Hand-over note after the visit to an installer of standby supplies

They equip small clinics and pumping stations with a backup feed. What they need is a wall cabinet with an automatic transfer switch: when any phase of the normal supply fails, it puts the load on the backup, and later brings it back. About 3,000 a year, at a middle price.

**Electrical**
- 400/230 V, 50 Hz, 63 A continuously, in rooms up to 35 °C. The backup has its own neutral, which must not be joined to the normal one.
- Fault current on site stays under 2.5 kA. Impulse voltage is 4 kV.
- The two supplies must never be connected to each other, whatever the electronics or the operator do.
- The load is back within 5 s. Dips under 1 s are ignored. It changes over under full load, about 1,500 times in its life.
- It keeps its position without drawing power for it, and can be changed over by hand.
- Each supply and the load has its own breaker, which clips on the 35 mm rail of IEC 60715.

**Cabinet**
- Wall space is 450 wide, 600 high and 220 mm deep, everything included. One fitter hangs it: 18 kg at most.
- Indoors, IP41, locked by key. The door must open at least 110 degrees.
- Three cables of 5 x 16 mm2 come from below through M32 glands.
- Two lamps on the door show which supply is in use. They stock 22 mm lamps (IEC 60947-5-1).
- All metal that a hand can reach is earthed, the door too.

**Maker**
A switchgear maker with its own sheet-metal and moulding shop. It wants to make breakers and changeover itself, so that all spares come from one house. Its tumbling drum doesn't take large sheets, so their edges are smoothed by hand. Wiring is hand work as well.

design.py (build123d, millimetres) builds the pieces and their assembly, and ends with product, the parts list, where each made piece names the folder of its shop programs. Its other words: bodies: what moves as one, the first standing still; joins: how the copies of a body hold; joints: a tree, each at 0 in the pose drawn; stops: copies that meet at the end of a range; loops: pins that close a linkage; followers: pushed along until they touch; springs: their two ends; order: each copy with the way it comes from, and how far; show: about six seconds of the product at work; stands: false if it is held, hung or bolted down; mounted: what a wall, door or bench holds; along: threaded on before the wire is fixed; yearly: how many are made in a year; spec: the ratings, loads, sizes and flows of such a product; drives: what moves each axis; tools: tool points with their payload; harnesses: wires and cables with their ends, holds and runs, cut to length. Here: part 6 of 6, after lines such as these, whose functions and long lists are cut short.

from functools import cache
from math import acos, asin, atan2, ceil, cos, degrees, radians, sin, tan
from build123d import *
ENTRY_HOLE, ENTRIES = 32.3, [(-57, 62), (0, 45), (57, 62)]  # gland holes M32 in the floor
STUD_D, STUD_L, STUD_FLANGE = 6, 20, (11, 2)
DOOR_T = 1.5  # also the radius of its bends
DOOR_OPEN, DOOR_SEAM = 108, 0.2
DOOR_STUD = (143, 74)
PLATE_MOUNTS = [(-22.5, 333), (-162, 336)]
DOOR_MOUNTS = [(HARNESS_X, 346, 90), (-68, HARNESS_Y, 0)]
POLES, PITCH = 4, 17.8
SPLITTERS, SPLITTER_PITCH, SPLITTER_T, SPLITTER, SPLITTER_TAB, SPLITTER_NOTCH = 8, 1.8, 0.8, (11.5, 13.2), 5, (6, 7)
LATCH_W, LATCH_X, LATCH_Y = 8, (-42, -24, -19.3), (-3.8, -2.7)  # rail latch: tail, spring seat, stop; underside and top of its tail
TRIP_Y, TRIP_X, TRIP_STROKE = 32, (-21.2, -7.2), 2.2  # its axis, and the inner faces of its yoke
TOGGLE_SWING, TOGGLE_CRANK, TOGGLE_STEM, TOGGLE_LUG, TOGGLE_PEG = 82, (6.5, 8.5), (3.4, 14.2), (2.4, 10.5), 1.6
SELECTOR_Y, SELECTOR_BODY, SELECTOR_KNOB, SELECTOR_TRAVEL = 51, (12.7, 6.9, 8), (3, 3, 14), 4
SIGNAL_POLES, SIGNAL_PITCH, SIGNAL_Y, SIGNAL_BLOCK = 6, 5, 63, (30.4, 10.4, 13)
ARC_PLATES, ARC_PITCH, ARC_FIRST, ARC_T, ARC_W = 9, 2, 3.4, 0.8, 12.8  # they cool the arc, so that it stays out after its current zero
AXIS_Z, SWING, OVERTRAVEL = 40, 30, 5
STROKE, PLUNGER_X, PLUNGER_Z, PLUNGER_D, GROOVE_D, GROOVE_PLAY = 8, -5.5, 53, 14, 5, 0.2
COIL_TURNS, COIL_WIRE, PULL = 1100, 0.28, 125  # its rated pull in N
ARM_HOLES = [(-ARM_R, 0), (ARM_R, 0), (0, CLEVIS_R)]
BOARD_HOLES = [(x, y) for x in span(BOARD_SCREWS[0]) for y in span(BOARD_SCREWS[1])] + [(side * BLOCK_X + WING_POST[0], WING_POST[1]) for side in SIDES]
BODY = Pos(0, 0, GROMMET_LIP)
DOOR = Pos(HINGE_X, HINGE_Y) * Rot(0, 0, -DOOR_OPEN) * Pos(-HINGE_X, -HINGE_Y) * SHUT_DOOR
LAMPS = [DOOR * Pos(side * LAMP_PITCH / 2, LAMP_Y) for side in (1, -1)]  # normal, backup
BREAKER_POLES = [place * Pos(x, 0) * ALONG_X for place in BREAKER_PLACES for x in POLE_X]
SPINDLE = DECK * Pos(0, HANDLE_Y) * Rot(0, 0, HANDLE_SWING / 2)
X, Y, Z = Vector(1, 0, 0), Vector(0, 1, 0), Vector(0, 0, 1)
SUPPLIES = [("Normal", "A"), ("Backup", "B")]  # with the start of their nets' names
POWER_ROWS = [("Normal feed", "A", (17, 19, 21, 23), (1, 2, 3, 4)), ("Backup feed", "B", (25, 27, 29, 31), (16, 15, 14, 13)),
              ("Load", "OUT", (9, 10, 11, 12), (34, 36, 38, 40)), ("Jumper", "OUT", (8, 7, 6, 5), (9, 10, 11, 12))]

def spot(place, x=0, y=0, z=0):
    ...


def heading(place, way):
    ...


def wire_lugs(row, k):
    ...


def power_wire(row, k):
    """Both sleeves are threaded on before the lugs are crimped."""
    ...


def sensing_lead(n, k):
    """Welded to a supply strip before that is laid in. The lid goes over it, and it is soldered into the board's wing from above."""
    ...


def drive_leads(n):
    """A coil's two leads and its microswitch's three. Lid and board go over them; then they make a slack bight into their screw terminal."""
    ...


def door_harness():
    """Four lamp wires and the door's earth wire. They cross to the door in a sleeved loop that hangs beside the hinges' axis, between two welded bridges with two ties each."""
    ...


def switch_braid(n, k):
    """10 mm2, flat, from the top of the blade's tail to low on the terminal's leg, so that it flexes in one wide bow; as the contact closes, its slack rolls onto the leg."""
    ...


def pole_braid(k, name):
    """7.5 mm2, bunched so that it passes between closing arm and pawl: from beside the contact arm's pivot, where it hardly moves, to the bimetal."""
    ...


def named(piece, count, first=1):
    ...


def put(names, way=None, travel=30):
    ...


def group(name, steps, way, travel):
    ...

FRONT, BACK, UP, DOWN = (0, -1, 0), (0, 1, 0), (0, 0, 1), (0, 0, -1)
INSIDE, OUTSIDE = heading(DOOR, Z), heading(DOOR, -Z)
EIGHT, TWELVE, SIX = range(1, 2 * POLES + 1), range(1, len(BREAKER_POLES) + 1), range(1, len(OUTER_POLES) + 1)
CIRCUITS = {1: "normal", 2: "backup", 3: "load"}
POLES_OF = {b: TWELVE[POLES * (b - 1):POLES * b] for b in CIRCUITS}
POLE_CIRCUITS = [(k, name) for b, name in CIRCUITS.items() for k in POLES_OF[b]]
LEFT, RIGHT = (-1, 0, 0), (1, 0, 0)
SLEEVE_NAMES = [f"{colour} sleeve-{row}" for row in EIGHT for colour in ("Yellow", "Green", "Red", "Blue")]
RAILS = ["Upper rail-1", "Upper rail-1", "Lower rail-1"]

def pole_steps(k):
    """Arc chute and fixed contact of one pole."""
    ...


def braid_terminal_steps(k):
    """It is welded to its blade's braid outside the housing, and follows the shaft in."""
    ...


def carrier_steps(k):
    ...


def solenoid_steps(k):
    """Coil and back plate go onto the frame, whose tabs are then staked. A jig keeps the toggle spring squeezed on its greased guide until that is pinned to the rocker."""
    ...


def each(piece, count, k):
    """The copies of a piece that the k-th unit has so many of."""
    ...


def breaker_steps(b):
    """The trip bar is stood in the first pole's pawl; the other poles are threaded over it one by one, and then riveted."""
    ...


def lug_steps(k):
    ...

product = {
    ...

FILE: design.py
    # Normal and backup supply: each 400/230 V, 63 A, 5 x 16 mm2, brought by the installer through an M32 gland in the floor to the top of breakers 1 and 2; the load leaves breaker 3 likewise.
    # Earth: the installer's conductors end on the earth bar and the floor's stud; the plate is bonded by its four posts, the drive's frame by its feet on the switch's base, and the door by a wire of 1.5 mm2 in its harness.
    # Power, 63 A in 16 mm2: breaker 1 to the left block (A), breaker 2 to the right block (B), four jumpers between their outputs, left outputs to breaker 3 (OUT); a braid in each pole of switch and breakers.
    # The cages of the left outputs each clamp two flat blades back to back, the jumper's and the load's.
    # Sensing, 1.5 mm2: L1, L2, L3 and N of each supply to the board's pads J111 to J114 and J211 to J214.
    # Drive, 0.5 mm2 behind the board's T1.6 A fuses: from J102 and J202 three leads to each microswitch, and two to each coil (207 V DC, 9.8 A at most, for about 25 ms).
    # Lamps, 230 V, 20 mA in 0.75 mm2 behind the same fuses: poles 2 and 3 (normal) and 6 and 5 (backup) of the signal terminal J1, phase and neutral; poles 1 and 4 stay empty, so that one parts the two supplies.
    "harnesses": [
        *[pole_braid(k, name) for k, name in POLE_CIRCUITS],
        *[switch_braid(n, k) for n in range(len(SUPPLIES)) for k in range(POLES)],
        *[sensing_lead(n, k) for n in range(len(SUPPLIES)) for k in range(POLES)],
        *[drive_leads(n) for n in range(len(SUPPLIES))],
        *[power_wire(row, k) for row in range(len(POWER_ROWS)) for k in range(POLES)],
        door_harness(),
    ],
    "joins": [
        *[[name, "Shell-1", "weld"] for name in ("Roof-1", "Floor-1", "Tie bridge-2", *named("Plate post", 4))],  # TIG seams
        ["Earth stud-1", "Floor-1", "weld"], ["Bond stud-1", "Shell-1", "weld"],  # all studs by capacitor discharge; those that carry a nut are masked for coating
        *[[name, "Door-1", "weld"] for name in ("Earth stud-2", "Bond stud-2", "Tie bridge-1", *named("Door knuckle", 2))],
        *[[f"Hinge pin-{k}", f"Hinge leaf-{k}", "press"] for k in (1, 2)],
        ["Gasket-1", "Door-1", "glue"],
        *[[name, "Switch cover-1", "glue"] for name in named("Screw cap", 4)],
        ["Cam screw-1", "Lock lever-1", "glue"], ["Clamp screw-1", "Lock housing-1", "glue"],  # thread locker
        *[[f"{screw}-{k}", f"{nut}-{k}", "glue"] for k in (1, 2) for screw, nut in (("Column screw", "Clinch nut"), ("Frame screw", "Frame nut"), ("Damper", "Back plate"))],  # thread locker
        *[[f"Setting screw-{k}", f"Setting nut-{k}", "glue"] for k in TWELVE],  # sealing lacquer, once the pole is calibrated
        *[[name, "Floor-1", "snap"] for name in named("Grommet", 3)],
        *[[f"Tie mount-{k}", sheet, "glue"] for k, sheet in enumerate(["Mounting plate-1"] * len(PLATE_MOUNTS) + ["Door-1"] * len(DOOR_MOUNTS) + ["Shell-1"], 1)],
        *[[f"End stop-{k + 1}", RAILS[k // 2], "clamp"] for k in range(6)],
        *[[sleeve, f"Lug-{k}", "press"] for k, sleeve in enumerate(SLEEVE_NAMES, 1)],  # soft sleeves stretched over the barrels, drawn as they sit
        # Self-clinching nuts: pressed in until the sheet flows into the undercut of their shanks, which is not drawn
        *[[name, "Mounting plate-1", "press"] for name in named("Plate nut", 8) + named("Bar nut", 2)],
        *[[name, "Switch base-1", "press"] for name in named("Clinch nut", 2)],
        *[[f"Frame nut-{k}", f"Front plate-{k}", "press"] for k in (1, 2)],
        *[[f"Contact tip-{k}", f"Fixed contact-{k}", "solder"] for k in EIGHT],  # all tips are silver brazed between electrodes
        *[[f"Contact tip-{k + 8}", f"Moving contact-{k}", "solder"] for k in EIGHT],
        *[[f"Arc plate-{k + 1}", f"Arc liner-{k // ARC_PLATES * 2 + side}", "press"] for k in range(8 * ARC_PLATES) for side in (1, 2)],
        ["Rocker-1", "Shaft-1", "overmould"],
        *[[name, "Rocker-1", "press"] for name in named("Arm pin", len(ARM_HOLES))],
        *[[f"Solenoid coil-{k}", f"Bobbin-{k}", "linked"] for k in (1, 2)],
        *[[f"Coil wrap-{k}", f"Solenoid coil-{k}", "glue"] for k in (1, 2)],
        *[[yoke, f"{plate}-{k}", how] for yoke in named("Yoke", 2) for k in (1, 2) for plate, how in (("Front plate", "press"), ("Back plate", "stake"))],
        ["Yoke liner-1", "Yoke-2", "glue"],
        ["Spindle-1", "Crank-1", "press"], ["Crank pin-1", "Crank-1", "stake"], *[[f"Core-{k}", f"Back plate-{k}", "stake"] for k in (1, 2)],
        *[[name, "Signal terminal-1", "press"] for name in named("Signal clamp", SIGNAL_POLES)],  # they come fitted in the bought block
        *[[name, "Control board-1", "solder"] for name in (*named("LED", 4), "Selector-1", *named("Signal clamp", SIGNAL_POLES))],
        *[[f"{first}-{k}", f"{second}-{k}", "solder"] for k in TWELVE  # resistance brazed
          for first, second in (("Trip coil", "Arc horn"), ("Trip coil", "Coil terminal"), ("Bimetal", "Bimetal terminal"), ("Arc runner", "Bimetal"))],
        *[[f"Contact tip-{k + 16}", f"Arc horn-{k}", "solder"] for k in TWELVE],
        *[[f"Striker-{k}", f"Armature-{k}", "press"] for k in TWELVE],
        *[[plate, cheek, "press"] for k in TWELVE for plate in each("Splitter plate", SPLITTERS, k) for cheek in each("Chute cheek", 2, k)],
        *[join for b in CIRCUITS for k in POLES_OF[b] for join in ([f"Breaker toggle-{k}", f"Tie bar-{b}", "snap"], [f"Face foil-{b}", f"Breaker shell-{k}", "glue"])],
        *[[plug, wall, "weld"] for b, poles in POLES_OF.items() for plug, wall in zip(each("Side plug", 2, b), (f"Breaker shell-{poles[0]}", f"Breaker cover-{poles[-1]}"))],  # ultrasonic
    ],
    "order": [
        put("Shell-1"), put(["Bond stud-1", "Tie bridge-2"], RIGHT), put(named("Plate post", 4), FRONT, 180), *group("floor", [put("Floor-1"), put("Earth stud-1", UP)], DOWN, 40), put("Roof-1", UP),
        put(named("Grommet", 3), DOWN, 10), put("Tie mount-5", RIGHT),
        put(named("Hinge leaf", 2), (-1, 0, 0)), put(named("Hinge screw", 4), (-1, 0, 0)), put(named("Hinge nut", 4), (1, 0, 0), 10),
        *group("wired plate", [
            put("Mounting plate-1"), put(named("Plate nut", 8) + named("Bar nut", 2), BACK), put(["Upper rail-1", "Lower rail-1", *named("Tie mount", 2)], FRONT),
            *group("earth bar", [put("Earth bar-1"), put("Nut strip-1", BACK), put(named("Earth screw", 3, 3), FRONT)], FRONT, 30),
            put(named("Plate screw", 4) + named("Earth screw", 2), FRONT),

            *group("transfer switch", [
                put("Switch base-1"), put(named("Clinch nut", 2), BACK), put(named("Pole housing", 2), FRONT), put(named("Deck screw", 4), BACK), put("Drive housing-1", FRONT, 60),
                *[step for k in EIGHT for step in pole_steps(k)],
                *group("mechanism", [
                    put("Shaft-1"), put("Rocker-1", (1, 0, 0), 150),
                    *[step for k in EIGHT[::-1] for step in carrier_steps(k)],
                    put("Arm pin-3", LEFT, 10),
                    *group("solenoids", [
                        put("Yoke-1"), *[step for k in (1, 2) for step in group(f"front plate {k}", [put(f"Front plate-{k}"), put(f"Frame nut-{k}", FRONT, 10)], RIGHT, 10)],
                        put("Yoke-2", RIGHT, 10), put("Plunger-1", UP, 80), *solenoid_steps(1), *solenoid_steps(2), put("Yoke liner-1", RIGHT, 10)], FRONT, 70),
                    put(named("Arm pin", 2), LEFT, 10)], FRONT, 70),
                put(named("Frame screw", 2), BACK), *[step for k in EIGHT for step in braid_terminal_steps(k)], put(named("Pole lid", 2), FRONT, 40), put(named("Lid screw", 8), FRONT),
                *group("drive lid", [
                    put("Drive lid-1"),
                    *group("crank", [put("Crank-1"), put("Crank pin-1", BACK, 10), put("Spindle-1", FRONT, 10)], BACK, 60), put("Spindle clip-1", heading(SPINDLE, -X), 10),
                    *[step for k in (1, 2) for step in group(f"wired microswitch {k}", [put([f"Microswitch-{k}", f"Microswitch tags-{k}", f"Microswitch lever-{k}"])], BACK, 30)],
                    put(named("Microswitch bar", 2), BACK), put(named("Microswitch screw", 4), FRONT)], FRONT, 40),
                put(named("Column screw", 2), FRONT, 80),
                *group("board", [
                    put("Control board-1"), put(named("LED", 4), FRONT), put(["Selector-1", "Selector knob-1"], FRONT),
                    put(["Signal terminal-1", *named("Signal clamp", SIGNAL_POLES)], FRONT)], FRONT, 50),
                put(named("Board screw", len(BOARD_HOLES)), FRONT), put("Switch cover-1", FRONT, 120),
                put(named("Cover screw", 2), (-1, 0, 0), 15), put(named("Cover screw", 2, 3), (1, 0, 0), 15),
                put(named("Screw cap", 2), (-1, 0, 0), 15), put(named("Screw cap", 2, 3), (1, 0, 0), 15), put("Handle-1", FRONT), put("Handle screw-1", heading(SPINDLE, -X), 15)], FRONT, 30),
            put(named("Plate screw", 4, 5), FRONT, 120),
            *breaker_steps(1), *breaker_steps(2), *breaker_steps(3),
            *[step for row in reversed(range(len(POWER_ROWS))) for k in range(POLES) for n in wire_lugs(row, k) for step in lug_steps(n)]], FRONT, 200),  # wire by wire, the hindmost jumper first
        put(named("Post screw", 4), FRONT, 180), {"put": ["Earth nut-1"], "path": [[0, 0, 30], [40, 0, 0], [0, -80, 0]]},
        *group("door", [
            put("Door-1"), put(["Earth stud-2", "Bond stud-2"], INSIDE), put([*named("Door knuckle", 2), "Tie bridge-1"], INSIDE), put(["Gasket-1", *named("Tie mount", 2, 3)], INSIDE),
            put(["Lock housing-1", "Lock lever-1"], OUTSIDE), put("Lock clamp-1", INSIDE), put("Clamp screw-1", INSIDE),
            put("Lock cam-1", INSIDE), put("Cam washer-1", INSIDE), put("Cam screw-1", INSIDE),
            put(["Lamp body-1", "Green lens-1"], OUTSIDE, 50), put(["Lamp body-2", "Red lens-1"], OUTSIDE, 50), put(named("Lamp nut", 2), INSIDE, 50),
            put(named("Legend plate", 2), OUTSIDE), put(named("Legend screw", 4), OUTSIDE), put(named("Legend nut", 4), INSIDE)], OUTSIDE, 60),
        put("Hinge pin-1", UP, 70), put("Hinge pin-2", DOWN, 70),
        put(["Fork terminal-1", "Fork terminal-3"], UP, 12), put(["Fork terminal-2", "Fork terminal-4"], DOWN, 12), put(named("Lamp screw", 4), INSIDE),  # forks and rings come crimped on the door's harness
        *[put(f"{piece}-{k}", way, 20) for k, way in ((1, RIGHT), (2, INSIDE)) for piece in ("Ring terminal", "Bond nut")],
    ],
    "show": [
        {"move": {f"{name} breaker": TOGGLE_SWING for name in CIRCUITS.values()}, "seconds": 0.6},
        {"light": True, "seconds": 0.3},
        {"move": {"striker 1": TRIP_STROKE}, "seconds": 0.1},
        {"move": {"normal breaker": 0}, "seconds": 0.3},
        {"move": {"striker 1": 0, "transfer": STROKE}, "seconds": 0.8},
        {"move": {"normal breaker": TOGGLE_SWING}, "seconds": 0.5},
        {"move": {"transfer": 0}, "seconds": 0.8},
        {"move": {"selector": SELECTOR_TRAVEL}, "seconds": 0.3},
        {"move": {"selector": 0}, "seconds": 0.3},
        {"move": {"door": -DOOR_OPEN}, "seconds": 1.8},
        {"move": {"lock": 90}, "seconds": 0.6},
    ],
    "stands": False,
    "mounted": ["Shell-1"],
    "spec": {
        # Short-circuit current, impulse voltage and IP number are what it is designed for, not type tested; the loss is an estimate.
        "volts": 400, "amps": 63, "hz": 50, "ka": 3, "bil_kv": 4, "watts_lost": 70, "cooling": "AN", "ip": 41,
        "swap": {"pull": FRONT, "grip": "Switch cover-1", "release": "lock", "live": False, "tools": True},  # the lock frees only the door; the switch comes out after its wires and four screws
        "work": [{"drive": "transfer", "by": "motor", "out": "rocker", "travel": SWING, "rated": PULL}, {"drive": "handle", "by": "hand", "out": "rocker", "travel": SWING}],
        "grams": 13500,
        "mates": [["Upper rail-1", "DIN rail"], ["Lower rail-1", "DIN rail"], ["Breaker shell-1", "DIN foot", spot(BREAKER_POLES[0], z=-LATCH_W / 4), FRONT], ["End stop-1", "DIN foot"],
                  ["Door-1", "22 mm hole", spot(LAMPS[0], z=-DOOR_T), OUTSIDE], ["Lamp body-1", "22 mm device"], ["Floor-1", "gland hole M32", spot(BODY, *ENTRIES[1]), DOWN], ["Earth stud-2", "stud M6", spot(DOOR, *DOOR_STUD, STUD_FLANGE[1]), INSIDE]],
    },
}
